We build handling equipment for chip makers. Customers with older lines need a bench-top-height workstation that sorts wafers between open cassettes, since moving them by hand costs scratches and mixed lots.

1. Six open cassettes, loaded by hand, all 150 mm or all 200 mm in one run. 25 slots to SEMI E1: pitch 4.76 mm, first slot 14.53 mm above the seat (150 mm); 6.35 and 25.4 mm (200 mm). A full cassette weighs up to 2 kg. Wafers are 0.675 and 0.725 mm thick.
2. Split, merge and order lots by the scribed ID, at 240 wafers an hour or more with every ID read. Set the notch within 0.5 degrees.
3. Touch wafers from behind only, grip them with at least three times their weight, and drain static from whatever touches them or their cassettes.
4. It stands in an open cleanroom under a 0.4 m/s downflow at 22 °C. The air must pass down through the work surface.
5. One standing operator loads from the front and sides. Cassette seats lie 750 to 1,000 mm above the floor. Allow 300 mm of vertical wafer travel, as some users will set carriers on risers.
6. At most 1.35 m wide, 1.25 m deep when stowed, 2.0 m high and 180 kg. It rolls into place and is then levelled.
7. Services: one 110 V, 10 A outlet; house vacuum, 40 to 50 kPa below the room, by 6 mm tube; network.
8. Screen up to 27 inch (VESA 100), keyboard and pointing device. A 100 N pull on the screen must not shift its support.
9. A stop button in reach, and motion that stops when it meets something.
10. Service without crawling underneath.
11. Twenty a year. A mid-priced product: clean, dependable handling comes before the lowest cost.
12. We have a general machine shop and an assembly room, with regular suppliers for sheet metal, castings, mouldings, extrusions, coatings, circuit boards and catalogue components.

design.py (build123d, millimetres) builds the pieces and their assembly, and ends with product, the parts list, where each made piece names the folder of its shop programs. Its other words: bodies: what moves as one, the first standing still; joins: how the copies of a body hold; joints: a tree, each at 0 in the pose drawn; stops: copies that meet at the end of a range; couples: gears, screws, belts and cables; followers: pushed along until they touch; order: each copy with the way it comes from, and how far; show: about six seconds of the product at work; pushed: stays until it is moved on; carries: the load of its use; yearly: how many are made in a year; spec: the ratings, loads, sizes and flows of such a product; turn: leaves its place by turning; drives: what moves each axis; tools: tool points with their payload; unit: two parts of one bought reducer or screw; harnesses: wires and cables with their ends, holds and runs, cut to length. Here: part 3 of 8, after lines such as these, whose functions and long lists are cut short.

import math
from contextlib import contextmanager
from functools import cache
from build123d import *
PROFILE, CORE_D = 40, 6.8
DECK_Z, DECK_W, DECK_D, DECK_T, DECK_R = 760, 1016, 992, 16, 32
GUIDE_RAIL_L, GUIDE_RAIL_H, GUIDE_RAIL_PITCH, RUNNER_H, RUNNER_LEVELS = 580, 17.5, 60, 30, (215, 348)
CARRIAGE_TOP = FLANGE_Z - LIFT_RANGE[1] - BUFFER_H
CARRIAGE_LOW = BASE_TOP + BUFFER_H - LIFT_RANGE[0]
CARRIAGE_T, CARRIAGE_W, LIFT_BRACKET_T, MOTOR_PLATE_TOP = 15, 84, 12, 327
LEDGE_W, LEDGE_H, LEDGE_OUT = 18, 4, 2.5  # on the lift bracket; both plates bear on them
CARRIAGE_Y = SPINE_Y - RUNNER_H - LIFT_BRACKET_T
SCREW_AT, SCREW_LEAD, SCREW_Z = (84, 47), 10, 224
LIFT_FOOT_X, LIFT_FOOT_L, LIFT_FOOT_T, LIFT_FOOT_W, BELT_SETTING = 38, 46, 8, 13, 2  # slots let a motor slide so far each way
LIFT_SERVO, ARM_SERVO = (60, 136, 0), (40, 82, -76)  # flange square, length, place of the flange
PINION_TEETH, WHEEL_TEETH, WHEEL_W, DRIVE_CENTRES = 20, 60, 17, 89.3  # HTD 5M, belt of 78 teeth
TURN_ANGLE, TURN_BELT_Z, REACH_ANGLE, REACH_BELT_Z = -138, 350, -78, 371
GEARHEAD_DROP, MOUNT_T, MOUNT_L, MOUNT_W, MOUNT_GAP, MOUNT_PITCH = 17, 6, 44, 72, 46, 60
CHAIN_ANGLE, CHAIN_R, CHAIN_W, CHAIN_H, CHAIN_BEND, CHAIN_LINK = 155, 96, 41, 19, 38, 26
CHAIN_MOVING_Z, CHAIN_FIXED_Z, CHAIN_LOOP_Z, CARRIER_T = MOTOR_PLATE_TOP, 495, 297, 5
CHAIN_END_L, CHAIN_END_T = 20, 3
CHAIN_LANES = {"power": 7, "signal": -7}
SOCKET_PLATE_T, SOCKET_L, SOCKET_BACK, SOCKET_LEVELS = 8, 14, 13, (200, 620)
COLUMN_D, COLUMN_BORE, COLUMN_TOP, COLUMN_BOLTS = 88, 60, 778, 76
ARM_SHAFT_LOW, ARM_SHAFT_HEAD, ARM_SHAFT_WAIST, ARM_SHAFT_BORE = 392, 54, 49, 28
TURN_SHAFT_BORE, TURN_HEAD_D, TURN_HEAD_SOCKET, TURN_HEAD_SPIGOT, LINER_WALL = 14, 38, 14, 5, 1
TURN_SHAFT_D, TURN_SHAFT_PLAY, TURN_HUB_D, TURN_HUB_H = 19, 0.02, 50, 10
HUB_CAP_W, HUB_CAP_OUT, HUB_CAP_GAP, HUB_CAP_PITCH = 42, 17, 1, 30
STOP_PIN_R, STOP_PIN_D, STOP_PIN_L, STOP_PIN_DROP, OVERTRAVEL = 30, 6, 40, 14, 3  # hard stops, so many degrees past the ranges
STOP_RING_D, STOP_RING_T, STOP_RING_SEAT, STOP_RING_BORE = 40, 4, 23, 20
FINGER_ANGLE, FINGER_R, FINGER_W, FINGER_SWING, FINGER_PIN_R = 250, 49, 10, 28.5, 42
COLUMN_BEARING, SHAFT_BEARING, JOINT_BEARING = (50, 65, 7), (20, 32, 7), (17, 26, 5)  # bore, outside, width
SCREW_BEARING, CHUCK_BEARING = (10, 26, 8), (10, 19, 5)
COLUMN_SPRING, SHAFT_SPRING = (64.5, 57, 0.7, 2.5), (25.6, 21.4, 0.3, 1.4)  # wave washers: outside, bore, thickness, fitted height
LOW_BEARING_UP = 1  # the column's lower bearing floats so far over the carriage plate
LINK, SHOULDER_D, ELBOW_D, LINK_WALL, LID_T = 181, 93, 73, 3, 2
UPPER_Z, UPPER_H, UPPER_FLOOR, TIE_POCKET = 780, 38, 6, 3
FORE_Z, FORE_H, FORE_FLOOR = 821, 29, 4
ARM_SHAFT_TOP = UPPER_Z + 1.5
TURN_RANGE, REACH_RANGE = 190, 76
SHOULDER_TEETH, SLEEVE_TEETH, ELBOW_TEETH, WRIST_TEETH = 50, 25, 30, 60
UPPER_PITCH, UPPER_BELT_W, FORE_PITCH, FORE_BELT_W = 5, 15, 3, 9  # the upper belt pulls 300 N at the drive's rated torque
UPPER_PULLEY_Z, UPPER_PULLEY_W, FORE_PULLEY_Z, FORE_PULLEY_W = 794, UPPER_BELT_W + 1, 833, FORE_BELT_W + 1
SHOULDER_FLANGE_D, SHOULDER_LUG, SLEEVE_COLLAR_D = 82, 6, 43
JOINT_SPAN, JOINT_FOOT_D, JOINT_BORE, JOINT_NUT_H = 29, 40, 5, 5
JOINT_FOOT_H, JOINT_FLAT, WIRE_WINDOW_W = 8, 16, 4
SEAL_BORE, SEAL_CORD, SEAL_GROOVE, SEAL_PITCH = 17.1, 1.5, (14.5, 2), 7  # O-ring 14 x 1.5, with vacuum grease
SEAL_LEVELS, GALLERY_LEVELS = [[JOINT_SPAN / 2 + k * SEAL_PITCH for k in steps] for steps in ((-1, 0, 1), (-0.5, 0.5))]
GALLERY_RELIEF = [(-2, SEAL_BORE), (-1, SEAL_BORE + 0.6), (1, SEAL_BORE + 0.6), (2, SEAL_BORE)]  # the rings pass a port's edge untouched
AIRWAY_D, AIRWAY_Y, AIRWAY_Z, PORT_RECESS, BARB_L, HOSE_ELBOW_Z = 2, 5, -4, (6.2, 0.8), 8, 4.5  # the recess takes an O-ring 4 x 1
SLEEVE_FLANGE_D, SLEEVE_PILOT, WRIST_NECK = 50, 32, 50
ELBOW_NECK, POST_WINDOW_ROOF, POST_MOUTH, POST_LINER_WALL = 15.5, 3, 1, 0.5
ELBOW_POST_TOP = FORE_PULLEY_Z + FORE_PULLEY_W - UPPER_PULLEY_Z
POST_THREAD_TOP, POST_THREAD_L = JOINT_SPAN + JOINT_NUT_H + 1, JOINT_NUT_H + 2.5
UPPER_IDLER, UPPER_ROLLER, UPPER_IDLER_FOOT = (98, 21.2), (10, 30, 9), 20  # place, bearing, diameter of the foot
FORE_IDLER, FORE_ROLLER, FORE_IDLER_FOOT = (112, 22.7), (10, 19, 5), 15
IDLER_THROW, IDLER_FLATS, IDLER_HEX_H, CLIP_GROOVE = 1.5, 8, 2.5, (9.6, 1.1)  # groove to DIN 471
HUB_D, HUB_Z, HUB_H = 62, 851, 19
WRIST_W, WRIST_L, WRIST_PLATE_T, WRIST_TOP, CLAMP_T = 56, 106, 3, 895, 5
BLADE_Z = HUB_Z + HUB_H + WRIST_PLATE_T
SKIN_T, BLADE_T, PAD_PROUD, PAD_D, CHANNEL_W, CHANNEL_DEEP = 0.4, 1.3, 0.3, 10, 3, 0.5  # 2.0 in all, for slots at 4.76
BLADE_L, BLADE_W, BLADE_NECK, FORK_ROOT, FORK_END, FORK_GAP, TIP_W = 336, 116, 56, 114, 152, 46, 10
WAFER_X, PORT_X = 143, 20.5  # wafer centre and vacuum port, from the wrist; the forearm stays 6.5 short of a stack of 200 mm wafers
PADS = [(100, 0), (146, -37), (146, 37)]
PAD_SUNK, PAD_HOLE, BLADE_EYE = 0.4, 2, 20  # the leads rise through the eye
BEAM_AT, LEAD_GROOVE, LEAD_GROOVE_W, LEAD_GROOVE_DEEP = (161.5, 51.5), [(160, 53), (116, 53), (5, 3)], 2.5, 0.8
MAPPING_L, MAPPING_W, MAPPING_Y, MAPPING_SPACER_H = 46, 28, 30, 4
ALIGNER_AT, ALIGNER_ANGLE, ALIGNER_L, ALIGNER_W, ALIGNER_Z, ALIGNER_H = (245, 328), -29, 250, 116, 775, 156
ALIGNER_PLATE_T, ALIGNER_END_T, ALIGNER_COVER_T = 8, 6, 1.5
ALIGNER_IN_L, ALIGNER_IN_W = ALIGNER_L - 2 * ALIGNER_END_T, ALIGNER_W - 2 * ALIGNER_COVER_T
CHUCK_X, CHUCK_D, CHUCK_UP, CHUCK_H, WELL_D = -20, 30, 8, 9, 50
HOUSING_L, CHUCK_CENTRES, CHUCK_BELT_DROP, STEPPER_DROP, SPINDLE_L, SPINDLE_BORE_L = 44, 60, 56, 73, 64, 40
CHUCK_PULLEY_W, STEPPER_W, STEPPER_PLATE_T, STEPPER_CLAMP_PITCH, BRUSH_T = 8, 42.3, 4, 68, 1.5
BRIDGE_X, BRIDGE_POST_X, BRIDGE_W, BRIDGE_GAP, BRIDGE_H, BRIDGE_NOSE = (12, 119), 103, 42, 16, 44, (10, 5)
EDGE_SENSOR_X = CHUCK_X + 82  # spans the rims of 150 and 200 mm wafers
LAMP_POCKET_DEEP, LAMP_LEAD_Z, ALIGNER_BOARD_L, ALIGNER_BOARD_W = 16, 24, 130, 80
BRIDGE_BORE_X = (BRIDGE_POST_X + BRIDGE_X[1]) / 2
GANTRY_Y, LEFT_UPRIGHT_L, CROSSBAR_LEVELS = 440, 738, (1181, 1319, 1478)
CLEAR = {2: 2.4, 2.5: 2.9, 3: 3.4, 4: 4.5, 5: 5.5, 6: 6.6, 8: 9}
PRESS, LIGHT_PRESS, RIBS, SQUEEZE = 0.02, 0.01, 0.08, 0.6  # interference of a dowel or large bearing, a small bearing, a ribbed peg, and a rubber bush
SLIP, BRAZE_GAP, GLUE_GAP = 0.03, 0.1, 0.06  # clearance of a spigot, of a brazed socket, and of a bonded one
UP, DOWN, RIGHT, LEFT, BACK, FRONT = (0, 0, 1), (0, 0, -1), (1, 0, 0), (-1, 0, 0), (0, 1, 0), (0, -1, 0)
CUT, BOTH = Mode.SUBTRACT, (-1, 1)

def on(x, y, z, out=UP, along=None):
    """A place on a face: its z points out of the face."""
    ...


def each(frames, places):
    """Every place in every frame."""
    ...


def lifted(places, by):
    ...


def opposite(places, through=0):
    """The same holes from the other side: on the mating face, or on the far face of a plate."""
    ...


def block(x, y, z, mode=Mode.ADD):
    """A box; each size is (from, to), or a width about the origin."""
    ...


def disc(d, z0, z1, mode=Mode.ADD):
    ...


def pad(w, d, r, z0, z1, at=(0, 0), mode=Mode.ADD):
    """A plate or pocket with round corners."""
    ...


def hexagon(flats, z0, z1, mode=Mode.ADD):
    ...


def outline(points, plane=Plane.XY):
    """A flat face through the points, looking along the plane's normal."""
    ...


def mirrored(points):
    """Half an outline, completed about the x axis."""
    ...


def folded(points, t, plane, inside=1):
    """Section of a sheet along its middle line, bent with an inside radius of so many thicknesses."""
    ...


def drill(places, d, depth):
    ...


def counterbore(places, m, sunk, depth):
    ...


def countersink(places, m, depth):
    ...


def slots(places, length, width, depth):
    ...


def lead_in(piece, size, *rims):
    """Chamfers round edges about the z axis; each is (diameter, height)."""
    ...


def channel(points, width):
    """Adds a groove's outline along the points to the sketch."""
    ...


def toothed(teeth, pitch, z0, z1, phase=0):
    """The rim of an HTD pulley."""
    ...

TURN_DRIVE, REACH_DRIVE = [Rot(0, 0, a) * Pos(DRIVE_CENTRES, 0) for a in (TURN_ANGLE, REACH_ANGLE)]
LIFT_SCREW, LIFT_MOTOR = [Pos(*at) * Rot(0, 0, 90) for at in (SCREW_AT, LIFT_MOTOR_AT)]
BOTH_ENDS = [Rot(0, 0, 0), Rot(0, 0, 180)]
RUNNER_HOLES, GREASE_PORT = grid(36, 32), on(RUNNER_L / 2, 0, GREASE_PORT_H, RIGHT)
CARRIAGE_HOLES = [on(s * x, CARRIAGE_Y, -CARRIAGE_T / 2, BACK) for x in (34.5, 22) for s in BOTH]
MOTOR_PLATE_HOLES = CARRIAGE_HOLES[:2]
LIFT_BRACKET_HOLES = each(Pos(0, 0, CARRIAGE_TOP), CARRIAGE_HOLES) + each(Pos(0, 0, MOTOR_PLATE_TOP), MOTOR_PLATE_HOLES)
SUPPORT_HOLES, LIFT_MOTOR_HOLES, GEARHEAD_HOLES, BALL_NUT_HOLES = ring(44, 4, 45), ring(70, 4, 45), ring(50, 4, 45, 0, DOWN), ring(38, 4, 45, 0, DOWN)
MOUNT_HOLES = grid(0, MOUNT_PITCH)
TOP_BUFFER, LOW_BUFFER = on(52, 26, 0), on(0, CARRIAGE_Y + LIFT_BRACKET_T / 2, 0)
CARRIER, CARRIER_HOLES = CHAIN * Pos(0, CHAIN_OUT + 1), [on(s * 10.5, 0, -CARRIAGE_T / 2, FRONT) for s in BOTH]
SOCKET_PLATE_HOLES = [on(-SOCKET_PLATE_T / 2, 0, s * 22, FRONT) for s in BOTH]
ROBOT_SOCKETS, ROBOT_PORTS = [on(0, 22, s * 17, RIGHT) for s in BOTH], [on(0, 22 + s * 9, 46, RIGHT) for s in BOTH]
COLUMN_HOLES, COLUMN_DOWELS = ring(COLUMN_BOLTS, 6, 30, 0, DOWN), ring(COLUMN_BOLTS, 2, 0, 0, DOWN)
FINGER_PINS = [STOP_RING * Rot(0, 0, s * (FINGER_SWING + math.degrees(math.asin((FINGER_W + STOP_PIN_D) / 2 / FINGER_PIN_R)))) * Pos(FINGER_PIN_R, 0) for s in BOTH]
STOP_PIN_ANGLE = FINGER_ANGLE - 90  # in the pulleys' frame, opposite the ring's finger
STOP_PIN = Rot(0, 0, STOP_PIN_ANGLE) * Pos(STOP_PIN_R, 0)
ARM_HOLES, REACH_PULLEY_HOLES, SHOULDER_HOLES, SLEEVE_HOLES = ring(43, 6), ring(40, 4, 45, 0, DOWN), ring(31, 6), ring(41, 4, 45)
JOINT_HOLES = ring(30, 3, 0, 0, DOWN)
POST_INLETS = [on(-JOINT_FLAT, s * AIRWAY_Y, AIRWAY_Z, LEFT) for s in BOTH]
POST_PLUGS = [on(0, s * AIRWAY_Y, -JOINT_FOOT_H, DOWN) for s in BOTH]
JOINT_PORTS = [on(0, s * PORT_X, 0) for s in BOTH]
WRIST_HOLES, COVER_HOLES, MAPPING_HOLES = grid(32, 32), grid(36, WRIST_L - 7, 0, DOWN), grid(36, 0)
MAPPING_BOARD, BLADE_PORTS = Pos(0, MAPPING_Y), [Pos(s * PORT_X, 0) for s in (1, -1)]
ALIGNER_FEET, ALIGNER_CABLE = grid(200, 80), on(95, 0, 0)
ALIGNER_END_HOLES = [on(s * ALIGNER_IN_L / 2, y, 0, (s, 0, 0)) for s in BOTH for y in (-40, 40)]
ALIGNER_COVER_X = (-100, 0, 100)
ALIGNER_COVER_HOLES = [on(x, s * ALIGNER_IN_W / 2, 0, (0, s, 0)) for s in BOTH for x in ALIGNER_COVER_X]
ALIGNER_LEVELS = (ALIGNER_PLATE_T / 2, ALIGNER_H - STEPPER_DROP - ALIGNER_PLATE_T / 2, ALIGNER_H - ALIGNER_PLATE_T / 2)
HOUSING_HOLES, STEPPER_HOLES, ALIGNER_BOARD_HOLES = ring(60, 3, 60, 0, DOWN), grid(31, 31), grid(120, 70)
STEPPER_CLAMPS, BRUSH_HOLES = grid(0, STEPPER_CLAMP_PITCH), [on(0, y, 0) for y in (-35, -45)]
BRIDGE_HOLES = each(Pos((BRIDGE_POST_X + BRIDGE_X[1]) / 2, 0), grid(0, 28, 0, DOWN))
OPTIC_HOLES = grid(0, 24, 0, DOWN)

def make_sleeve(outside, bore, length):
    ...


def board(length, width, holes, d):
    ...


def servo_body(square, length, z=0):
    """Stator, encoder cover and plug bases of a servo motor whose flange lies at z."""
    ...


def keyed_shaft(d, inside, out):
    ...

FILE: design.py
def make_chain_end():
    with BuildPart() as bracket:
        block(CHAIN_W - 5, (-CHAIN_END_T, 0), (-CHAIN_END_L, 0))
        countersink(lifted(CARRIER_HOLES, CHAIN_END_T), 3, CHAIN_END_T)
    return bracket.part


def make_chain_carrier():
    """Carries the chain's moving end; the cables are tied to its two fingers."""
    with BuildPart() as carrier:
        with BuildSketch(Plane.XZ) as shape:
            Rectangle(CHAIN_W - 5, CHAIN_LINK, align=(Align.CENTER, Align.MAX))
            with Locations([(x, 0) for x in CHAIN_LANES.values()]):
                Rectangle(8, 15, align=(Align.CENTER, Align.MIN))
            fillet([v for v in shape.vertices() if abs(v.Y) < 1 and abs(v.X) < 15], 2.5)
        extrude(amount=-CARRIER_T)
        with Locations([(x, 0) for x in CHAIN_LANES.values()]):
            block(8, (-5, 0), (6, 15))
        drill(CARRIER_HOLES, CLEAR[3], CARRIER_T)
    return carrier.part


def socket_plate(top):
    block((-SOCKET_PLATE_T, 0), (0, 40), (-35, top))
    drill(ROBOT_SOCKETS, 20, SOCKET_PLATE_T)
    drill(SOCKET_PLATE_HOLES, 4, 10)


def make_lift_socket_plate():
    with BuildPart() as plate:
        socket_plate(35)
    return plate.part


def make_arm_socket_plate():
    with BuildPart() as plate:
        socket_plate(56)
        drill(ROBOT_PORTS, 5, SOCKET_PLATE_T)
    return plate.part


def make_robot_socket(size):
    with BuildPart() as socket:
        disc(20, -SOCKET_BACK, 0)
        hexagon(24, 0, 3)
        disc(size, 0, SOCKET_L)
        disc(size - 4, SOCKET_L - 2, SOCKET_L, CUT)
    return socket.part


# ---------------------------------------------------------------- robot: carriage, column and shafts

def make_lift_bracket():
    """Its top edge lies on z = 0, its front face on y = 0."""
    with BuildPart() as bracket:
        block(CARRIAGE_W, (0, LIFT_BRACKET_T), (CARRIAGE_LOW - CARRIAGE_TOP, 0))
        counterbore(each([on(0, 0, z - CARRIAGE_TOP, FRONT, UP) for z in RUNNER_LEVELS], RUNNER_HOLES), 5, 6, LIFT_BRACKET_T)
        counterbore(each(Pos(0, LIFT_BRACKET_T - CARRIAGE_Y, -CARRIAGE_TOP), LIFT_BRACKET_HOLES), 6, 6, LIFT_BRACKET_T)
        with Locations([(s * (CARRIAGE_W - LEDGE_W) / 2, 0, z) for s in BOTH for z in (-CARRIAGE_T - LEDGE_H, MOTOR_PLATE_TOP - CARRIAGE_TOP)]):
            block(LEDGE_W, (-LEDGE_OUT, 0), (0, LEDGE_H))
    return bracket.part


def flat(frame, points):
    return [((frame * Pos(*p)).position.X, (frame * Pos(*p)).position.Y) for p in points]


def make_carriage_plate():
    x, y = SCREW_AT
    edge = [(-CARRIAGE_W / 2, CARRIAGE_Y), (-48, 28), (-48, -28), (-28, -48), (34, -48), (x + 22, y - 26), (x + 22, y + 24), (x - 24, y + 24), (x - 36, CARRIAGE_Y)]
    with BuildPart() as plate:
        with BuildSketch() as shape:
            add(outline(edge))
            fillet(shape.vertices(), 4.5)
        extrude(amount=-CARRIAGE_T)
        disc(COLUMN_BORE, -CARRIAGE_T, 0, CUT)
        counterbore(lifted(COLUMN_HOLES, CARRIAGE_T), 5, 6, CARRIAGE_T)
        drill(opposite(COLUMN_DOWELS), 4 - PRESS, CARRIAGE_T)
        drill(on(x, y, 0), SCREW_BEARING[1] + 1, CARRIAGE_T)  # passes over the screw's upper bearing
        drill(opposite(each(LIFT_SCREW, BALL_NUT_HOLES)), 5, CARRIAGE_T)
        drill(CARRIAGE_HOLES, 6, 18)
        drill(TOP_BUFFER, 4, CARRIAGE_T)
    return plate.part


def make_motor_plate():
    corners = [(-MOUNT_L / 2, -MOUNT_W / 2), (MOUNT_L / 2, -MOUNT_W / 2), (MOUNT_L / 2, MOUNT_W / 2), (-MOUNT_L / 2, MOUNT_W / 2)]
    ear = flat(CARRIER, [(-CHAIN_W / 2 - 8, CARRIER_T), (CHAIN_W / 2 - 3, CARRIER_T), (CHAIN_W / 2 - 3, CARRIER_T + 11)])
    edge = [(-CARRIAGE_W / 2, CARRIAGE_Y), (-CARRIAGE_W / 2, 10), *ear, *flat(TURN_DRIVE, corners[1:3]), *flat(REACH_DRIVE, corners[1:]), (CARRIAGE_W / 2, -50), (CARRIAGE_W / 2, CARRIAGE_Y)]
    with BuildPart() as plate:
        with BuildSketch() as shape:
            add(outline(edge))
            fillet(shape.vertices(), 4.5)
            with Locations(each([TURN_DRIVE, REACH_DRIVE], Pos(10, 0))):
                RectangleRounded(72, MOUNT_GAP, 4.5, mode=CUT)
        extrude(amount=-CARRIAGE_T)
        disc(STOP_RING_SEAT, -CARRIAGE_T, 0, CUT)
        drill(on(0, 0, -CARRIAGE_T, DOWN), JOINT_BEARING[1], JOINT_BEARING[2] + SHAFT_SPRING[3])
        drill(each([TURN_DRIVE, REACH_DRIVE], MOUNT_HOLES), 5, CARRIAGE_T)
        drill(FINGER_PINS, STOP_PIN_D - PRESS, CARRIAGE_T)
        drill(each(CARRIER * Pos(0, CARRIER_T), CARRIER_HOLES), 3, 9)
        drill(MOTOR_PLATE_HOLES, 6, 18)
    return plate.part


def drive_mount(belt_z):
    """A slotted bridge on the motor plate; the gearhead's flange seats under it, on z = 0."""
    legs = belt_z - GEARHEAD_DROP - MOTOR_PLATE_TOP
    with BuildPart() as mount:
        pad(MOUNT_L, MOUNT_W, 3, -legs, MOUNT_T)
        block(MOUNT_L, MOUNT_GAP, (-legs, 0), CUT)
        disc(35, 0, MOUNT_T, CUT)
        drill(GEARHEAD_HOLES, 3, MOUNT_T)
        slots(lifted(MOUNT_HOLES, MOUNT_T), CLEAR[5] + 2 * BELT_SETTING, CLEAR[5], legs + MOUNT_T)
    return mount.part


def make_turn_mount():
    return drive_mount(TURN_BELT_Z)


def make_reach_mount():
    return drive_mount(REACH_BELT_Z)


def make_gearmotor_case():
    with BuildPart() as case:
        pad(42, 42, 2, -5, 0)
        disc(35, 0, 4)
        disc(42, -60, -5)
        pad(40, 40, 2, -76, -60)
        servo_body(*ARM_SERVO)
        drill(opposite(GEARHEAD_HOLES), CLEAR[3], 5)
        disc(13.1, -30, 4, CUT)
        disc(26.2, -22.05, -9.95, CUT)
    return case.part


def make_gearmotor_shaft():
    return keyed_shaft(13, 29.9, 26)


def make_column():
    length, (_, seat, width) = COLUMN_TOP - CARRIAGE_TOP, COLUMN_BEARING
    with BuildPart() as column:
        disc(COLUMN_D, 0, length)
        disc(COLUMN_BORE, 0, length, CUT)
        disc(seat, 0, LOW_BEARING_UP + width + COLUMN_SPRING[3], CUT)  # the outer ring slides here, under its wave washer
        disc(seat, length - width - 2, length, CUT)
        chamfer([e for k in (0, -1) for e in column.edges().group_by(Axis.Z)[k]], 0.5)
        drill(COLUMN_HOLES, 5, 14)
        drill(COLUMN_DOWELS, 4, 8)
    return column.part


def make_arm_shaft():
    """The outer hollow shaft, which swings the upper link."""
    length, d, waist = ARM_SHAFT_TOP - ARM_SHAFT_LOW, COLUMN_BEARING[0], ARM_SHAFT_WAIST / 2
    spigot, head = CARRIAGE_TOP - ARM_SHAFT_LOW, COLUMN_TOP - 2 - ARM_SHAFT_LOW
    section = [(0, 0), ((d - SLIP) / 2, 0), ((d - SLIP) / 2, spigot), (d / 2, spigot), (d / 2, 18), (waist, 20), (waist, head - 14)]
    section += [((d + LIGHT_PRESS) / 2, head - 12), ((d + LIGHT_PRESS) / 2, head), (ARM_SHAFT_HEAD / 2, head), (ARM_SHAFT_HEAD / 2, length), (0, length)]
    with BuildPart() as shaft:
        revolve(outline(section, Plane.XZ))
        disc(ARM_SHAFT_BORE, 0, length, CUT)
        drill(on(0, 0, length), *SHAFT_BEARING[1:])
        lead_in(shaft, 0.5, (d, 0), (ARM_SHAFT_BORE, 0), (ARM_SHAFT_HEAD, length), (SHAFT_BEARING[1], length))
        drill(lifted(ARM_HOLES, length) + REACH_PULLEY_HOLES, 4, 12)
    return shaft.part


def make_reach_pulley():
    """The lower column bearing is sprung against its hub; the stop pin runs in the groove underneath and ends the reach."""
    hub, seat, swing = CARRIAGE_TOP + LOW_BEARING_UP - REACH_BELT_Z, ARM_SHAFT_LOW - REACH_BELT_Z, REACH_RANGE + OVERTRAVEL - 1
    with BuildPart() as pulley:
        toothed(WHEEL_TEETH, 5, -WHEEL_W / 2, WHEEL_W / 2)
        disc(ARM_SHAFT_HEAD, WHEEL_W / 2, hub)
        disc(COLUMN_BEARING[0], seat, hub, CUT)
        disc(24, -WHEEL_W / 2, hub, CUT)
        lead_in(pulley, 0.3, (COLUMN_BEARING[0], hub))
        counterbore(lifted(REACH_PULLEY_HOLES, WHEEL_W / 2), 4, WHEEL_W / 2, WHEEL_W / 2 + seat)
        with BuildSketch(Plane.XY.offset(-WHEEL_W / 2)):
            with BuildLine(mode=Mode.PRIVATE):
                track = CenterArc((0, 0), STOP_PIN_R, STOP_PIN_ANGLE - swing, 2 * swing)
            SlotArc(track, STOP_PIN_D + 1)
        extrude(amount=7, dir=UP, mode=CUT)
    return pulley.part


TURN_SHAFT_LOW = MOTOR_PLATE_TOP - CARRIAGE_T - JOINT_NUT_H - 1
TURN_HEAD_LOW = ARM_SHAFT_TOP - SHAFT_BEARING[2] - UPPER_PULLEY_Z
TURN_SHOULDERS = (MOTOR_PLATE_TOP - CARRIAGE_T + JOINT_BEARING[2] - UPPER_PULLEY_Z, TURN_HEAD_LOW - 0.5)
TURN_HUB_LOW, HUB_CAP_H = -WHEEL_W / 2 - TURN_HUB_H, TURN_HUB_H - 0.5
HUB_CAP_HOLES = [on(s * HUB_CAP_PITCH / 2, 0, TURN_HUB_LOW + HUB_CAP_H / 2, BACK) for s in BOTH]
TURN_SET_SCREW = on(0, TURN_SHAFT_D / 2 - 0.5, TURN_HUB_LOW + HUB_CAP_H / 2, BACK)


def make_turn_shaft():
    """The inner hollow shaft, which holds the shoulder pulley and carries the tubes; z = 0 under that pulley.

    The upper bearing passes freely over its body; the lock nut draws the lower one against its shoulder.
    """
    journal, low, top = JOINT_BEARING[0], TURN_SHAFT_LOW - UPPER_PULLEY_Z, TURN_HEAD_LOW + TURN_HEAD_SOCKET
    with BuildPart() as shaft:
        disc(journal, low, top)
        disc(TURN_SHAFT_D - TURN_SHAFT_PLAY, *TURN_SHOULDERS)
        disc(TURN_SHAFT_BORE, low, top, CUT)
        lead_in(shaft, 0.5, (journal, low), (journal, top))
        with Locations(Pos(0, 0, TURN_BELT_Z - UPPER_PULLEY_Z) * TURN_SET_SCREW):
            block(8, 6, (0, 1), CUT)
    return shaft.part


def make_turn_shaft_head():
    """Brazed on the shaft; the upper bearing is pressed up to its collar, and its flange takes the shoulder pulley."""
    d, collar = SHAFT_BEARING[0], ARM_SHAFT_TOP - UPPER_PULLEY_Z
    with BuildPart() as head:
        disc(d + LIGHT_PRESS, TURN_HEAD_LOW, collar)
        disc(d + 3.5, collar, -7)
        disc(TURN_HEAD_D, -7, -1)
        disc(d - SLIP, -1, TURN_HEAD_SPIGOT)
        disc(TURN_SHAFT_BORE, TURN_HEAD_LOW, TURN_HEAD_SPIGOT, CUT)
        drill(on(0, 0, TURN_HEAD_LOW, DOWN), JOINT_BEARING[0] + BRAZE_GAP, TURN_HEAD_SOCKET)
        lead_in(head, 0.8, (d, TURN_HEAD_SPIGOT), (TURN_SHAFT_BORE, TURN_HEAD_SPIGOT))
        lead_in(head, 0.5, (d, TURN_HEAD_LOW))
        drill(lifted(SHOULDER_HOLES, -1), 3, 6)
    return head.part


def make_shaft_liner():
    """Tubes and leads twist in it as the robot turns; its flared end lies on the shaft's head."""
    with BuildPart() as liner:
        disc(TURN_SHAFT_BORE + RIBS, TURN_SHAFT_LOW - UPPER_PULLEY_Z - LINER_WALL, TURN_HEAD_SPIGOT)
        disc(SHAFT_BEARING[0] - 2, TURN_HEAD_SPIGOT, TURN_HEAD_SPIGOT + LINER_WALL)
        Hole(TURN_SHAFT_BORE / 2 - LINER_WALL)
        fillet(liner.edges().group_by(Axis.Z)[-1].sort_by(SortBy.RADIUS)[0], 1.5 * LINER_WALL)
    return liner.part


def make_turn_pulley():
    """Half of its hub is cut away for the cap that clamps it on the shaft."""
    with BuildPart() as pulley:
        toothed(WHEEL_TEETH, 5, -WHEEL_W / 2, WHEEL_W / 2)
        disc(TURN_HUB_D, TURN_HUB_LOW, 0)
        disc(TURN_SHAFT_D, TURN_HUB_LOW, WHEEL_W / 2, CUT)
        lead_in(pulley, 0.5, (TURN_SHAFT_D, WHEEL_W / 2))
        block(TURN_HUB_D, (0, TURN_HUB_D), (TURN_HUB_LOW, -WHEEL_W / 2), CUT)
        drill(HUB_CAP_HOLES, 5, 16)
        drill(lifted(STOP_PIN, WHEEL_W / 2), STOP_PIN_D - PRESS, WHEEL_W)
    return pulley.part


def make_hub_cap():
    with BuildPart() as cap:
        block(HUB_CAP_W, (HUB_CAP_GAP, HUB_CAP_OUT), (TURN_HUB_LOW, TURN_HUB_LOW + HUB_CAP_H))
        disc(TURN_SHAFT_D, TURN_HUB_LOW, 0, CUT)
        drill(lifted(HUB_CAP_HOLES, HUB_CAP_OUT), CLEAR[5], HUB_CAP_OUT)
        drill(lifted(TURN_SET_SCREW, 9), 4, 10)
    return cap.part


def make_stop_ring():
    """Turns about the shaft. The stop pin carries its finger round to one of two pins, so that the turn ends after more than a full circle."""
    with BuildPart() as stop:
        with BuildSketch() as shape:
            Circle(STOP_RING_D / 2)
            channel([(0, 0), (FINGER_R - FINGER_W / 2, 0)], FINGER_W)
            fillet([v for v in shape.vertices() if 0 < v.X < STOP_RING_D / 2], 4.5)
        extrude(amount=STOP_RING_T, dir=UP)
        disc(STOP_RING_SEAT - 0.1, -STOP_RING_T, 0)
        disc(STOP_RING_BORE, -STOP_RING_T, STOP_RING_T, CUT)
    return stop.part


# ---------------------------------------------------------------- robot: arm

def link_outline(root_d, inset=0):
    """Seen from above: the root joint at the origin, the far joint on the x axis."""
    r1, r2 = root_d / 2 - inset, ELBOW_D / 2 - inset
    cos = (r1 - r2) / LINK
    sin = math.sqrt(1 - cos * cos)
    with BuildSketch() as shape:
        with BuildLine():
            root = ThreePointArc((r1 * cos, r1 * sin), (-r1, 0), (r1 * cos, -r1 * sin))
            far = ThreePointArc((LINK + r2 * cos, -r2 * sin), (LINK + r2, 0), (LINK + r2 * cos, r2 * sin))
            Line(root @ 1, far @ 0)
            Line(far @ 1, root @ 0)
        make_face()
    return shape.sketch


def lid_holes(root_d):
    return [on(x, s * ((root_d + (ELBOW_D - root_d) * x / LINK) / 2 - 4), 0) for x in (25, 85, 145) for s in BOTH]


def idlers(at):
    """The axes of a link's two idlers, which set the belt's tension and the next joint's zero."""
    return [Pos(at[0], s * at[1]) for s in BOTH]


IDLER_SCREW = on(IDLER_THROW, 0, 0, DOWN)
UPPER_IDLER_H = UPPER_PULLEY_Z + UPPER_PULLEY_W / 2 - UPPER_ROLLER[2] - UPPER_Z - UPPER_FLOOR
FORE_IDLER_H = FORE_PULLEY_Z + FORE_PULLEY_W / 2 - FORE_ROLLER[2] - FORE_Z - FORE_FLOOR


def idler_stud(height, roller, foot):
    """Swings about its screw, which lies off the axis of its two bearings; a socket turns and holds it from above."""
    d, _, width = roller
    groove = height + 2 * width
    neck = groove + 2 * CLIP_GROOVE[1]
    with BuildPart() as stud:
        disc(d - 1, neck, neck + IDLER_HEX_H)
        hexagon(IDLER_FLATS, neck, neck + IDLER_HEX_H, Mode.INTERSECT)
        disc(d, groove + CLIP_GROOVE[1], neck)
        disc(CLIP_GROOVE[0], groove, groove + CLIP_GROOVE[1])
        disc(d, height, groove)
        disc(d + 2.5, height - 1, height)
        disc(foot, 0, height - 1)
        drill(IDLER_SCREW, 4, 8.5)
    return stud.part


def make_upper_idler_stud():
    return idler_stud(UPPER_IDLER_H, UPPER_ROLLER, UPPER_IDLER_FOOT)


def make_forearm_idler_stud():
    return idler_stud(FORE_IDLER_H, FORE_ROLLER, FORE_IDLER_FOOT)


def link_tray(root_d, height, floor):
    """A link milled hollow from above, with bosses for its lid's screws."""
    top = height - LID_T
    extrude(link_outline(root_d), top)
    with BuildSketch(Plane.XY.offset(floor)) as room:
        add(link_outline(root_d, LINK_WALL))
        with Locations(lid_holes(root_d)):
            Circle(3.5, mode=CUT)
        fillet([v for v in room.vertices() if 15 < v.X < LINK - 15], 4.5)
    extrude(room.sketch, top, mode=CUT)
    drill(lifted(lid_holes(root_d), top), 2.5, 8)


def link_lid(root_d, opening):
    with BuildPart() as lid:
        extrude(link_outline(root_d), LID_T)
        chamfer(lid.edges().group_by(Axis.Z)[-1], 0.6)
        drill(on(LINK, 0, LID_T), opening + 1, LID_T)  # gap seal
        countersink(lifted(lid_holes(root_d), LID_T), 2.5, LID_T)
    return lid.part


LINK_PLUG = Rot(0, 0, math.degrees(math.asin((SHOULDER_D - ELBOW_D) / 2 / LINK))) * on(55, -SHOULDER_D / 2, 10, FRONT)


def make_upper_link():
    with BuildPart() as link:
        link_tray(SHOULDER_D, UPPER_H, UPPER_FLOOR)
        disc(ARM_SHAFT_HEAD, 0, ARM_SHAFT_TOP - UPPER_Z, CUT)
        disc(SHAFT_BEARING[1] + 0.5, 0, UPPER_FLOOR, CUT)  # the turn shaft goes in with its bearing
        drill(LINK_PLUG, 6, LINK_WALL)
        pad(30, 21, 4.5, UPPER_FLOOR - TIE_POCKET, UPPER_FLOOR, (UPPER_IDLER[0], 0), CUT)  # sinks the tie that holds the hoses under the belt
        countersink(lifted(ARM_HOLES, UPPER_FLOOR) + each(Pos(LINK, 0), JOINT_HOLES) + each(idlers(UPPER_IDLER), IDLER_SCREW), 4, UPPER_FLOOR)
    return link.part


def make_upper_lid():
    return link_lid(SHOULDER_D, SLEEVE_FLANGE_D)


def make_forearm():
    with BuildPart() as link:
        link_tray(ELBOW_D, FORE_H, FORE_FLOOR)
        disc(SLEEVE_PILOT, 0, FORE_FLOOR, CUT)
        drill(lifted(JOINT_PORTS, FORE_FLOOR), 3, FORE_FLOOR)  # for the hose elbows
        countersink(lifted(SLEEVE_HOLES, FORE_FLOOR), 3, FORE_FLOOR)
        countersink(each(Pos(LINK, 0), JOINT_HOLES) + each(idlers(FORE_IDLER), IDLER_SCREW), 4, FORE_FLOOR)
    return link.part


def make_forearm_lid():
    return link_lid(ELBOW_D, WRIST_NECK)


def make_shoulder_pulley():
    with BuildPart() as pulley:
        toothed(SHOULDER_TEETH, UPPER_PITCH, 0, UPPER_PULLEY_W)
        disc(SHOULDER_FLANGE_D, -1, 0)
        disc(SHAFT_BEARING[0], -1, UPPER_PULLEY_W, CUT)
        lead_in(pulley, 0.8, (SHAFT_BEARING[0], -1))
        lead_in(pulley, 1.5, (SHAFT_BEARING[0], UPPER_PULLEY_W))
        counterbore(lifted(SHOULDER_HOLES, UPPER_PULLEY_W), 3, UPPER_PULLEY_W - SHOULDER_LUG, UPPER_PULLEY_W + 1)
    return pulley.part

def joint_post(top):
    """The fixed axle of a joint; z = 0 under its lower bearing. Two airways lead from its foot to the galleries; only wires pass its bore."""
    d, (root, width) = JOINT_BEARING[0], SEAL_GROOVE
    disc(JOINT_FOOT_D, -JOINT_FOOT_H, -1)
    disc(d + 2.8, -1, 0)
    disc(d, 0, POST_THREAD_TOP)
    disc(ELBOW_NECK - SLIP, 0, top)
    with BuildSketch(Plane.XZ) as grooves:
        with Locations([(d / 2, z) for z in SEAL_LEVELS + GALLERY_LEVELS]):
            Rectangle(d - root, width)
    revolve(grooves.sketch, mode=CUT)
    block((-JOINT_FOOT_D, -JOINT_FLAT), JOINT_FOOT_D, (-JOINT_FOOT_H, 0), CUT)
    block((-JOINT_FOOT_D, 0), WIRE_WINDOW_W, (-JOINT_FOOT_H, -POST_WINDOW_ROOF), CUT)
    disc(JOINT_BORE, -JOINT_FOOT_H, top, CUT)
    drill(lifted(JOINT_HOLES, JOINT_FOOT_H), 4, JOINT_FOOT_H - 1)
    drill(POST_INLETS, AIRWAY_D, JOINT_FLAT)
    drill(POST_INLETS, 3, 5)
    drill(POST_PLUGS, 2.5, 5.5)
    for s, plug, level in zip(BOTH, POST_PLUGS, GALLERY_LEVELS):
        drill(plug, AIRWAY_D, JOINT_FOOT_H + level + width / 2)
        drill(on(0, s * d / 2, level, (0, s, 0)), 0.8 * width, d / 2 - AIRWAY_Y)


ELBOW_SET_SCREWS = [Rot(0, 0, a) * on(ELBOW_NECK / 2 - 0.5, 0, FORE_PULLEY_W / 2, RIGHT) for a in (-42, 42)]


def make_elbow_post():
    seat = FORE_PULLEY_Z - UPPER_PULLEY_Z
    with BuildPart() as post:
        joint_post(ELBOW_POST_TOP)
        lead_in(post, 0.3, (ELBOW_NECK, ELBOW_POST_TOP))
        lead_in(post, 0.5, (JOINT_BEARING[0], POST_THREAD_TOP))
        lead_in(post, POST_MOUTH, (JOINT_BORE, ELBOW_POST_TOP))
        with Locations(each(Pos(0, 0, seat), ELBOW_SET_SCREWS)):
            block(8, 5, (0, 1), CUT)
    return post.part


def make_wrist_post():
    with BuildPart() as post:
        joint_post(POST_THREAD_TOP)
        lead_in(post, 0.6, (JOINT_BEARING[0], POST_THREAD_TOP))
        lead_in(post, POST_MOUTH, (JOINT_BORE, POST_THREAD_TOP))
    return post.part


def make_post_liner(top):
    """The five loose wires twist in it, and slip over its flared mouth."""
    t = POST_LINER_WALL
    r = (JOINT_BORE + RIBS - t) / 2
    with BuildPart() as liner:
        revolve(folded([(r, -POST_WINDOW_ROOF - t), (r, top + t / 2), (r + 2, top + t / 2)], t, Plane.XZ, 3))
    return liner.part


def port_holes(top):
    """From the floor of each port's recess, slanting down to its gallery: place and depth."""
    holes = []
    for s, level in zip(BOTH, GALLERY_LEVELS):
        mouth = Vector(0, s * PORT_X, top - PORT_RECESS[1])
        way = mouth - Vector(0, s * SEAL_BORE / 2, level)
        holes.append((on(*(mouth + way.normalized() * AIRWAY_D), tuple(way)), way.length + 2 * AIRWAY_D))
    return holes


def joint_housing(piece, top):
    """Two bearing seats, the land on which the O-rings run, and the two ports in the face at `top`."""
    _, seat, width = JOINT_BEARING
    end = [(0, seat), (width, seat), (width, seat - 2.5), (width + 0.5, seat - 2.5), (width + 0.5, SEAL_BORE + 1), (width + 1.4, SEAL_BORE)]
    bore = end + [(level + z, d) for level in GALLERY_LEVELS for z, d in GALLERY_RELIEF] + [(JOINT_SPAN - z, d) for z, d in end[::-1]]
    revolve(outline([(0, 0), *((d / 2, z) for z, d in bore), (0, JOINT_SPAN)], Plane.XZ), mode=CUT)
    lead_in(piece, 0.4, (seat, 0), (seat, JOINT_SPAN))
    drill(lifted(JOINT_PORTS, top), *PORT_RECESS)
    for place, depth in port_holes(top):
        drill(place, AIRWAY_D, depth)


def make_elbow_sleeve():  # pulley and hub of the forearm
    flange = FORE_Z - UPPER_PULLEY_Z
    with BuildPart() as sleeve:
        toothed(SLEEVE_TEETH, UPPER_PITCH, 0, UPPER_PULLEY_W)
        disc(SLEEVE_COLLAR_D, UPPER_PULLEY_W, flange)
        disc(SLEEVE_FLANGE_D, flange - 8, flange)
        disc(SLEEVE_PILOT - SLIP, flange, JOINT_SPAN)
        lead_in(sleeve, 0.4, (SLEEVE_PILOT, JOINT_SPAN))
        joint_housing(sleeve, flange)
        drill(lifted(SLEEVE_HOLES, flange), 3, 8)
    return sleeve.part


def make_elbow_pulley():
    hub = UPPER_PULLEY_Z + POST_THREAD_TOP - FORE_PULLEY_Z
    with BuildPart() as pulley:
        toothed(ELBOW_TEETH, FORE_PITCH, 0, FORE_PULLEY_W)
        disc(32, hub, 0)
        disc(ELBOW_NECK, hub, FORE_PULLEY_W, CUT)
        lead_in(pulley, 0.2, (ELBOW_NECK, hub), (ELBOW_NECK, FORE_PULLEY_W))
        drill(lifted(ELBOW_SET_SCREWS, 7), 3, 8)
    return pulley.part


HUB_SET_SCREWS = [on(s * (WRIST_NECK / 2 - 0.5), 0, 6, (s, 0, 0)) for s in BOTH]


def make_wrist_pulley():
    with BuildPart() as pulley:
        toothed(WRIST_TEETH, FORE_PITCH, 0, FORE_PULLEY_W, 0.5)
        disc(60, FORE_PULLEY_W, FORE_PULLEY_W + 1.5)
        disc(WRIST_NECK - SLIP, FORE_PULLEY_W, JOINT_SPAN)
        lead_in(pulley, 0.6, (WRIST_NECK, JOINT_SPAN))
        joint_housing(pulley, JOINT_SPAN)
        with Locations(each(Pos(0, 0, HUB_Z - FORE_PULLEY_Z), HUB_SET_SCREWS)):
            block(12, 8, (0, 1), CUT)
    return pulley.part


def make_wrist_hub():
    with BuildPart() as hub:
        disc(HUB_D, 0, HUB_H)
        chamfer(hub.edges().filter_by(GeomType.CIRCLE), 0.6)
        disc(WRIST_NECK, 0, FORE_PULLEY_Z + JOINT_SPAN - HUB_Z, CUT)
        disc(30, 0, HUB_H, CUT)
        lead_in(hub, 0.6, (WRIST_NECK, 0))
        drill(lifted(HUB_SET_SCREWS, 7), 5, 8)
        drill(lifted(JOINT_PORTS, HUB_H), AIRWAY_D, HUB_H)
        drill(lifted(JOINT_PORTS, HUB_H), *PORT_RECESS)
        drill(lifted(WRIST_HOLES, HUB_H), 3, 7.8)
    return hub.part


def make_wrist_plate():
    with BuildPart() as plate:
        pad(WRIST_W, WRIST_L, 2, 0, WRIST_PLATE_T)
        disc(TURN_SHAFT_BORE, 0, WRIST_PLATE_T, CUT)
        drill(lifted(WRIST_HOLES, WRIST_PLATE_T), CLEAR[3], WRIST_PLATE_T)
        drill(lifted(BLADE_PORTS, WRIST_PLATE_T), AIRWAY_D, WRIST_PLATE_T)
        drill(lifted(BLADE_PORTS, WRIST_PLATE_T), *PORT_RECESS)
        countersink(COVER_HOLES, 2.5, WRIST_PLATE_T)
    return plate.part


def blade_outline():
    neck, half, tip = BLADE_NECK / 2, BLADE_W / 2, BLADE_L / 2
    end = mirrored([(0, neck), (52, neck), (FORK_ROOT, half), (tip, half), (tip, half - TIP_W), (FORK_END, half - TIP_W)])
    with BuildSketch() as shape:
        with Locations(BOTH_ENDS):
            add(outline(end))
            with Locations((FORK_ROOT + 50, 0)):
                SlotOverall(100, FORK_GAP, mode=CUT)
        fillet([v for v in shape.vertices() if 1 < abs(v.X) < FORK_ROOT + 1 and abs(v.Y) > neck - 1], 40)
        fillet([v for v in shape.vertices() if abs(v.X) > FORK_END - 1], 2.5)
        Circle(TURN_SHAFT_BORE / 2, mode=CUT)
        with Locations(WRIST_HOLES):
            Circle(CLEAR[3] / 2, mode=CUT)
    return shape.sketch


BLADE_CORNERS = [(1, -1), (1, 1), (-1, -1), (-1, 1)]  # each end has its emitter at -y and its receiver at +y
BEAM_HEADS = [Pos(sx * BEAM_AT[0], sy * BEAM_AT[1]) for sx, sy in BLADE_CORNERS]


def make_blade():
    """Double-ended fork for 150 and 200 mm wafers (SEMI M1); the skin closes the channels in its underside.

    The pads' pockets and the seat of the clamp are masked from the anodising, and the pads are set in conductive epoxy.
    """
    stem, (x, y) = PADS[0], PADS[2]
    with BuildPart() as blade:
        extrude(blade_outline(), BLADE_T)
        disc(BLADE_EYE, 0, BLADE_T, CUT)
        with BuildSketch():  # vacuum
            channel([(PORT_X, 0), stem], CHANNEL_W)
            channel([(x, -y), (FORK_ROOT, -y), stem, (FORK_ROOT, y), (x, y)], CHANNEL_W)
            mirror(about=Plane.YZ)
        extrude(amount=CHANNEL_DEEP, dir=UP, mode=CUT)
        with BuildSketch():  # the heads of the mapping beams, and their leads
            for sx, sy in BLADE_CORNERS:
                channel([(sx * u, sy * v) for u, v in LEAD_GROOVE], LEAD_GROOVE_W)
                with Locations((sx * BEAM_AT[0], sy * (BEAM_AT[1] - 1))):
                    RectangleRounded(6.4, 11, 1.2)
        extrude(amount=LEAD_GROOVE_DEEP, dir=UP, mode=CUT)
        drill(each(BOTH_ENDS, [on(*at, BLADE_T) for at in PADS]), PAD_D, PAD_SUNK)
        drill(each(BOTH_ENDS, [on(*at, BLADE_T) for at in PADS]), PAD_HOLE, BLADE_T)
    return blade.part


def make_blade_skin():
    with BuildPart() as skin:
        extrude(blade_outline(), SKIN_T)
        drill(lifted(BLADE_PORTS, SKIN_T), AIRWAY_D, SKIN_T)
    return skin.part


def make_blade_pad():
    with BuildPart() as ring_pad:
        disc(PAD_D - 0.1, -PAD_SUNK, PAD_PROUD)
        disc(PAD_D - 2, 0.1, PAD_PROUD, CUT)
        Hole(PAD_HOLE / 2)
    return ring_pad.part


def make_beam_head():
    with BuildPart() as head:
        pad(6, 7, 1.2, 0.05, LEAD_GROOVE_DEEP)
    return head.part


BLADE_BOND = on(0, -28, CLAMP_T)


def make_blade_clamp():  # spreads the screws' load; its bare underside bonds the blade
    with BuildPart() as clamp:
        pad(WRIST_W - 8, WRIST_L - 18, 4, 0, CLAMP_T)
        disc(BLADE_EYE, 0, CLAMP_T, CUT)
        drill(lifted(WRIST_HOLES, CLAMP_T), CLEAR[3], CLAMP_T)
        drill(BLADE_BOND, 3, CLAMP_T)
        drill(lifted(each(MAPPING_BOARD, MAPPING_HOLES), CLAMP_T), 2.5, CLAMP_T)
    return clamp.part


def o_ring(middle, cord):
    with BuildPart() as seal:
        with BuildSketch(Plane.XZ), Locations((middle / 2, 0)):
            RegularPolygon(cord / 2, 8, major_radius=False, rotation=22.5)
        revolve()
    return seal.part


def make_port_seal():
    return o_ring(5, 1)


def make_joint_seal():
    return o_ring((SEAL_GROOVE[0] + SEAL_BORE) / 2, SEAL_CORD)


def make_hose_barb():
    with BuildPart() as fitting:
        hexagon(4.5, 0, 2.5)
        disc(3, -3, 0)
        disc(2.4, 0, BARB_L)
        Hole(0.8)
    return fitting.part


def make_hose_elbow():
    with BuildPart() as fitting:
        disc(6, 0, 7)
        disc(3, -3, 0)
        with Locations(on(0, 0, HOSE_ELBOW_Z, RIGHT)):
            disc(2.4, 0, BARB_L)
            disc(1.6, 0, BARB_L, CUT)
        disc(1.7, -3, 5.5, CUT)
    return fitting.part


def make_mapping_board():
    return board(MAPPING_L, MAPPING_W, MAPPING_HOLES, 2.7)


def make_wrist_cover():
    height = WRIST_TOP - BLADE_Z
    with BuildPart() as cover:
        pad(WRIST_W, WRIST_L, 2, 0, height)
        chamfer(cover.edges().group_by(Axis.Z)[-1], 0.6)
        pad(WRIST_W - 5.5, WRIST_L - 14, 4.5, 0, height - 2, mode=CUT)
        block(WRIST_W, BLADE_NECK + 1, (0, SKIN_T + BLADE_T + 0.3), CUT)
        drill(COVER_HOLES, 2.5, 8)
    return cover.part


# ---------------------------------------------------------------- aligner

def aligner_plate():
    """A plate between the two ends; its upper face lies on z = 0."""
    block(ALIGNER_IN_L, ALIGNER_IN_W, (-ALIGNER_PLATE_T, 0))
    drill(each(Pos(0, 0, -ALIGNER_PLATE_T / 2), ALIGNER_END_HOLES), 3, 9)


def make_aligner_base():
    t = ALIGNER_PLATE_T
    with BuildPart() as base:
        aligner_plate()
        drill(each(Pos(0, 0, -t / 2), ALIGNER_COVER_HOLES), 3, 8)
        drill(ALIGNER_FEET, CLEAR[5], t)
        drill(ALIGNER_BOARD_HOLES, 3, t)
        drill(ALIGNER_CABLE, 20, t)  # cables and tube
    return base.part


def make_aligner_shelf():
    t, motor = ALIGNER_PLATE_T, Pos(CHUCK_X - CHUCK_CENTRES, 0)
    with BuildPart() as shelf:
        aligner_plate()
        pad(STEPPER_W + 8, STEPPER_W + 4, 6.5, -t, 0, (motor.position.X, 0), CUT)
        drill(each(motor, STEPPER_CLAMPS), 4, t)
        drill(each(Pos(CHUCK_X, 0), BRUSH_HOLES), 3, t)
        drill(on(CHUCK_X, 0, 0), 24, t)
        pad(90, 70, 8, -t, 0, (55, 0), CUT)
    return shelf.part


def make_stepper_plate():
    """Slides on the shelf to tension the belt; its two screws lie outside the belt, where a spanner reaches them past the covers."""
    t = STEPPER_PLATE_T
    with BuildPart() as plate:
        pad(44, STEPPER_CLAMP_PITCH + 14, 4, 0, t)
        disc(22.1, 0, t, CUT)  # NEMA 17
        drill(lifted(STEPPER_HOLES, t), CLEAR[3], t)
        slots(lifted(STEPPER_CLAMPS, t), CLEAR[4] + 2 * BELT_SETTING, CLEAR[4], t)
    return plate.part


def make_earthing_brush():
    """Stands on the shelf; its fibres touch the spindle under the pulley."""
    low = STEPPER_DROP - SPINDLE_L + 0.5
    with BuildPart() as brush:
        block(10, (-50, -13), (0, BRUSH_T))
        block(10, (-17, -13), (0, low + 2.5))
        block(4, (-13, (SLIP - CHUCK_BEARING[0]) / 2), (low, low + 2.5))
        drill(lifted(BRUSH_HOLES, BRUSH_T), CLEAR[3], BRUSH_T)
    return brush.part


def make_aligner_top():
    t = ALIGNER_PLATE_T
    with BuildPart() as top:
        aligner_plate()
        drill(each(Pos(0, 0, -t / 2), ALIGNER_COVER_HOLES), 3, 8)
        drill(on(CHUCK_X, 0, 0), WELL_D, t)
        drill(each(Pos(CHUCK_X, 0, -t), HOUSING_HOLES) + each(Pos(EDGE_SENSOR_X, 0, -t), OPTIC_HOLES), 3, 6)
        slots([Pos(EDGE_SENSOR_X, 0)], 64, 6, t)  # the line sensor looks through
        drill(opposite(BRIDGE_HOLES), CLEAR[4], t)
        drill(on(BRIDGE_BORE_X, 0, 0), 8.5, t)
    return top.part


def make_aligner_end():
    with BuildPart() as end:
        block((0, ALIGNER_END_T), ALIGNER_W, (0, ALIGNER_H))
        chamfer(end.edges().group_by(Axis.X)[-1], 1)
        countersink(each([Pos(ALIGNER_END_T - ALIGNER_IN_L / 2, 0, z) for z in ALIGNER_LEVELS], ALIGNER_END_HOLES[2:]), 3, ALIGNER_END_T)
    return end.part


def make_aligner_cover():
    with BuildPart() as cover:
        block(ALIGNER_IN_L - 0.6, (-ALIGNER_COVER_T, 0), (0, ALIGNER_H))
        drill([on(x, 0, z, BACK) for x in ALIGNER_COVER_X for z in ALIGNER_LEVELS[::2]], CLEAR[3], ALIGNER_COVER_T)
        drill(on(-88, 0, ALIGNER_H - 28, BACK), 6, ALIGNER_COVER_T)  # sight hole
        drill(on(-88, 0, ALIGNER_H - 19, BACK), 4, ALIGNER_COVER_T)
    return cover.part


def make_aligner_foot():
    return make_sleeve(16, CLEAR[5], ALIGNER_Z - DECK_Z)


def make_sensor_bridge():
    nose, back = BRIDGE_X
    section = [(back, 0), (back, BRIDGE_H), (nose + BRIDGE_NOSE[0], BRIDGE_H), (nose, BRIDGE_H - BRIDGE_NOSE[1]), (nose, BRIDGE_GAP), (BRIDGE_POST_X, BRIDGE_GAP), (BRIDGE_POST_X, 0)]
    with BuildPart() as bridge:
        extrude(outline(section, Plane.XZ), BRIDGE_W / 2, both=True)
        pad(76, 34, 4.5, BRIDGE_GAP, BRIDGE_GAP + LAMP_POCKET_DEEP, (EDGE_SENSOR_X, 0), CUT)  # takes the lamp
        drill(each(Pos(EDGE_SENSOR_X, 0, BRIDGE_GAP + LAMP_POCKET_DEEP), OPTIC_HOLES), 3, 6)
        drill(BRIDGE_HOLES, 4, 11)
        drill(on(BRIDGE_BORE_X, 0, 0, DOWN), 8.5, LAMP_LEAD_Z + 5)  # the lamp's lead
        drill(on(back, 0, LAMP_LEAD_Z, RIGHT), 5, 22)
        drill(on(back, 0, LAMP_LEAD_Z, RIGHT), 6, 6)  # plugged by a set screw
    return bridge.part


def optic_module(height):
    """A bar with a mounting flange, hanging under z = 0."""
    with BuildPart() as module:
        pad(68, 31, 3, -4, 0)
        block(66, 16, (-height, -4))
        drill(opposite(OPTIC_HOLES), CLEAR[3], 4)
    return module.part


def make_edge_lamp():
    return optic_module(15)


def make_line_sensor():
    return optic_module(20)


def make_spindle_housing():
    """z = 0 is the aligner's top face."""
    t, (_, seat, width) = ALIGNER_PLATE_T, CHUCK_BEARING
    with BuildPart() as housing:
        disc(WELL_D - SLIP, -t, -3)
        disc(70, -t - 4, -t)
        disc(30, -HOUSING_L, -t)
        disc(seat - 2.5, -HOUSING_L, 0, CUT)
        drill([on(0, 0, -3), on(0, 0, -HOUSING_L, DOWN)], seat, width)
        lead_in(housing, 0.4, (seat, -3), (seat, -HOUSING_L), (WELL_D, -3), (30, -HOUSING_L))
        drill(lifted(HOUSING_HOLES, t + 4), CLEAR[3], 4)
    return housing.part


CHUCK_SOCKET_D, CHUCK_SOCKET_L = 8, 6  # bonded on the spindle's nose, which also seals it
CHUCK_SET_SCREW = on(CHUCK_BEARING[0] / 2 - 0.5, 0, -HOUSING_L - 4, RIGHT)


def make_chuck_spindle():
    nose = CHUCK_UP - CHUCK_H + CHUCK_SOCKET_L - 0.5
    with BuildPart() as spindle:
        disc(CHUCK_BEARING[0] - SLIP, -SPINDLE_L, -HOUSING_L)
        disc(CHUCK_BEARING[0], -HOUSING_L, -3)
        disc(CHUCK_BEARING[0] + LIGHT_PRESS, -3 - CHUCK_BEARING[2], -3)
        disc(12.5, -3, CHUCK_UP - CHUCK_H)
        disc(CHUCK_SOCKET_D - GLUE_GAP, -3, nose)
        Hole(1.5)
        lead_in(spindle, 0.5, (CHUCK_BEARING[0], -SPINDLE_L), (CHUCK_SOCKET_D, nose))
        drill(on(0, 0, -SPINDLE_L, DOWN), 4.2, SPINDLE_BORE_L)
        drill(on(0, 0, -SPINDLE_L, DOWN), 5, 7)
        with Locations(CHUCK_SET_SCREW):
            block(8, 5, (0, 1), CUT)
    return spindle.part


def make_chuck():
    with BuildPart() as chuck:
        revolve(outline([(0, 0), (CHUCK_D / 2, 0), (CHUCK_D / 2, -3), (7, -5), (7, -CHUCK_H), (0, -CHUCK_H)], Plane.XZ))
        with BuildSketch():  # vacuum grooves
            Circle(CHUCK_D / 2 - 2)
            Circle(CHUCK_D / 2 - 4, mode=CUT)
            with PolarLocations(0, 2, 0, 180):
                Rectangle(CHUCK_D - 6, 2)
        extrude(amount=-0.5, mode=CUT)
        Hole(1.5)
        drill(on(0, 0, -CHUCK_H, DOWN), CHUCK_SOCKET_D, CHUCK_SOCKET_L)
    return chuck.part


def make_chuck_pulley():
    low = -CHUCK_BELT_DROP - CHUCK_PULLEY_W / 2
    with BuildPart() as pulley:
        toothed(WHEEL_TEETH, 3, low, low + CHUCK_PULLEY_W)
        disc(22, low, -HOUSING_L - 1)
        disc(12.5, low, -HOUSING_L)
        disc(CHUCK_BEARING[0], low, 0, CUT)
        drill(lifted(CHUCK_SET_SCREW, 7), 3, 8)
    return pulley.part


def make_stepper_case():
    with BuildPart() as case:
        block(STEPPER_W, STEPPER_W, (-40, 0))
        chamfer(case.edges().filter_by(Axis.Z), 4.5)
        disc(22, 0, 2)
        disc(5.1, -30, 2, CUT)
        disc(22.2, -26.05, -9.95, CUT)
        drill(STEPPER_HOLES, 3, 4.5)
    return case.part


def make_stepper_shaft():
    with BuildPart() as shaft:
        disc(5, -29.9, 28)
        disc(22, -26, -10)
        block(5, (2, 3), (9, 28), CUT)
    return shaft.part


def make_stepper_pinion():
    with BuildPart() as pinion:
        toothed(PINION_TEETH, 3, -4, 4)
        for s in BOTH:
            disc(22, 4 * s, 5 * s)
        disc(13, 5, 11)
        disc(5, -5, 11, CUT)
        drill(on(0, 7, 8, BACK), 3, 7)
    return pinion.part


def make_rotary_union_stem():
    with BuildPart() as stem:
        disc(5, -14, 4)
        disc(8, -11, -7)
        hexagon(8, -4, 0)
        Hole(1.25)
    return stem.part


def make_rotary_union_body():
    with BuildPart() as body:
        disc(11, -30, -4.1)
        disc(5.1, -14.1, 0, CUT)
        disc(8.1, -11.05, -6.95, CUT)
        disc(4, -30, -16, CUT)
        Hole(1.25)
    return body.part


# ---------------------------------------------------------------- gantry

def upright_holes(length):
    return [on(PROFILE / 2, 0, z - DECK_Z - length / 2, RIGHT) for z in CROSSBAR_LEVELS]
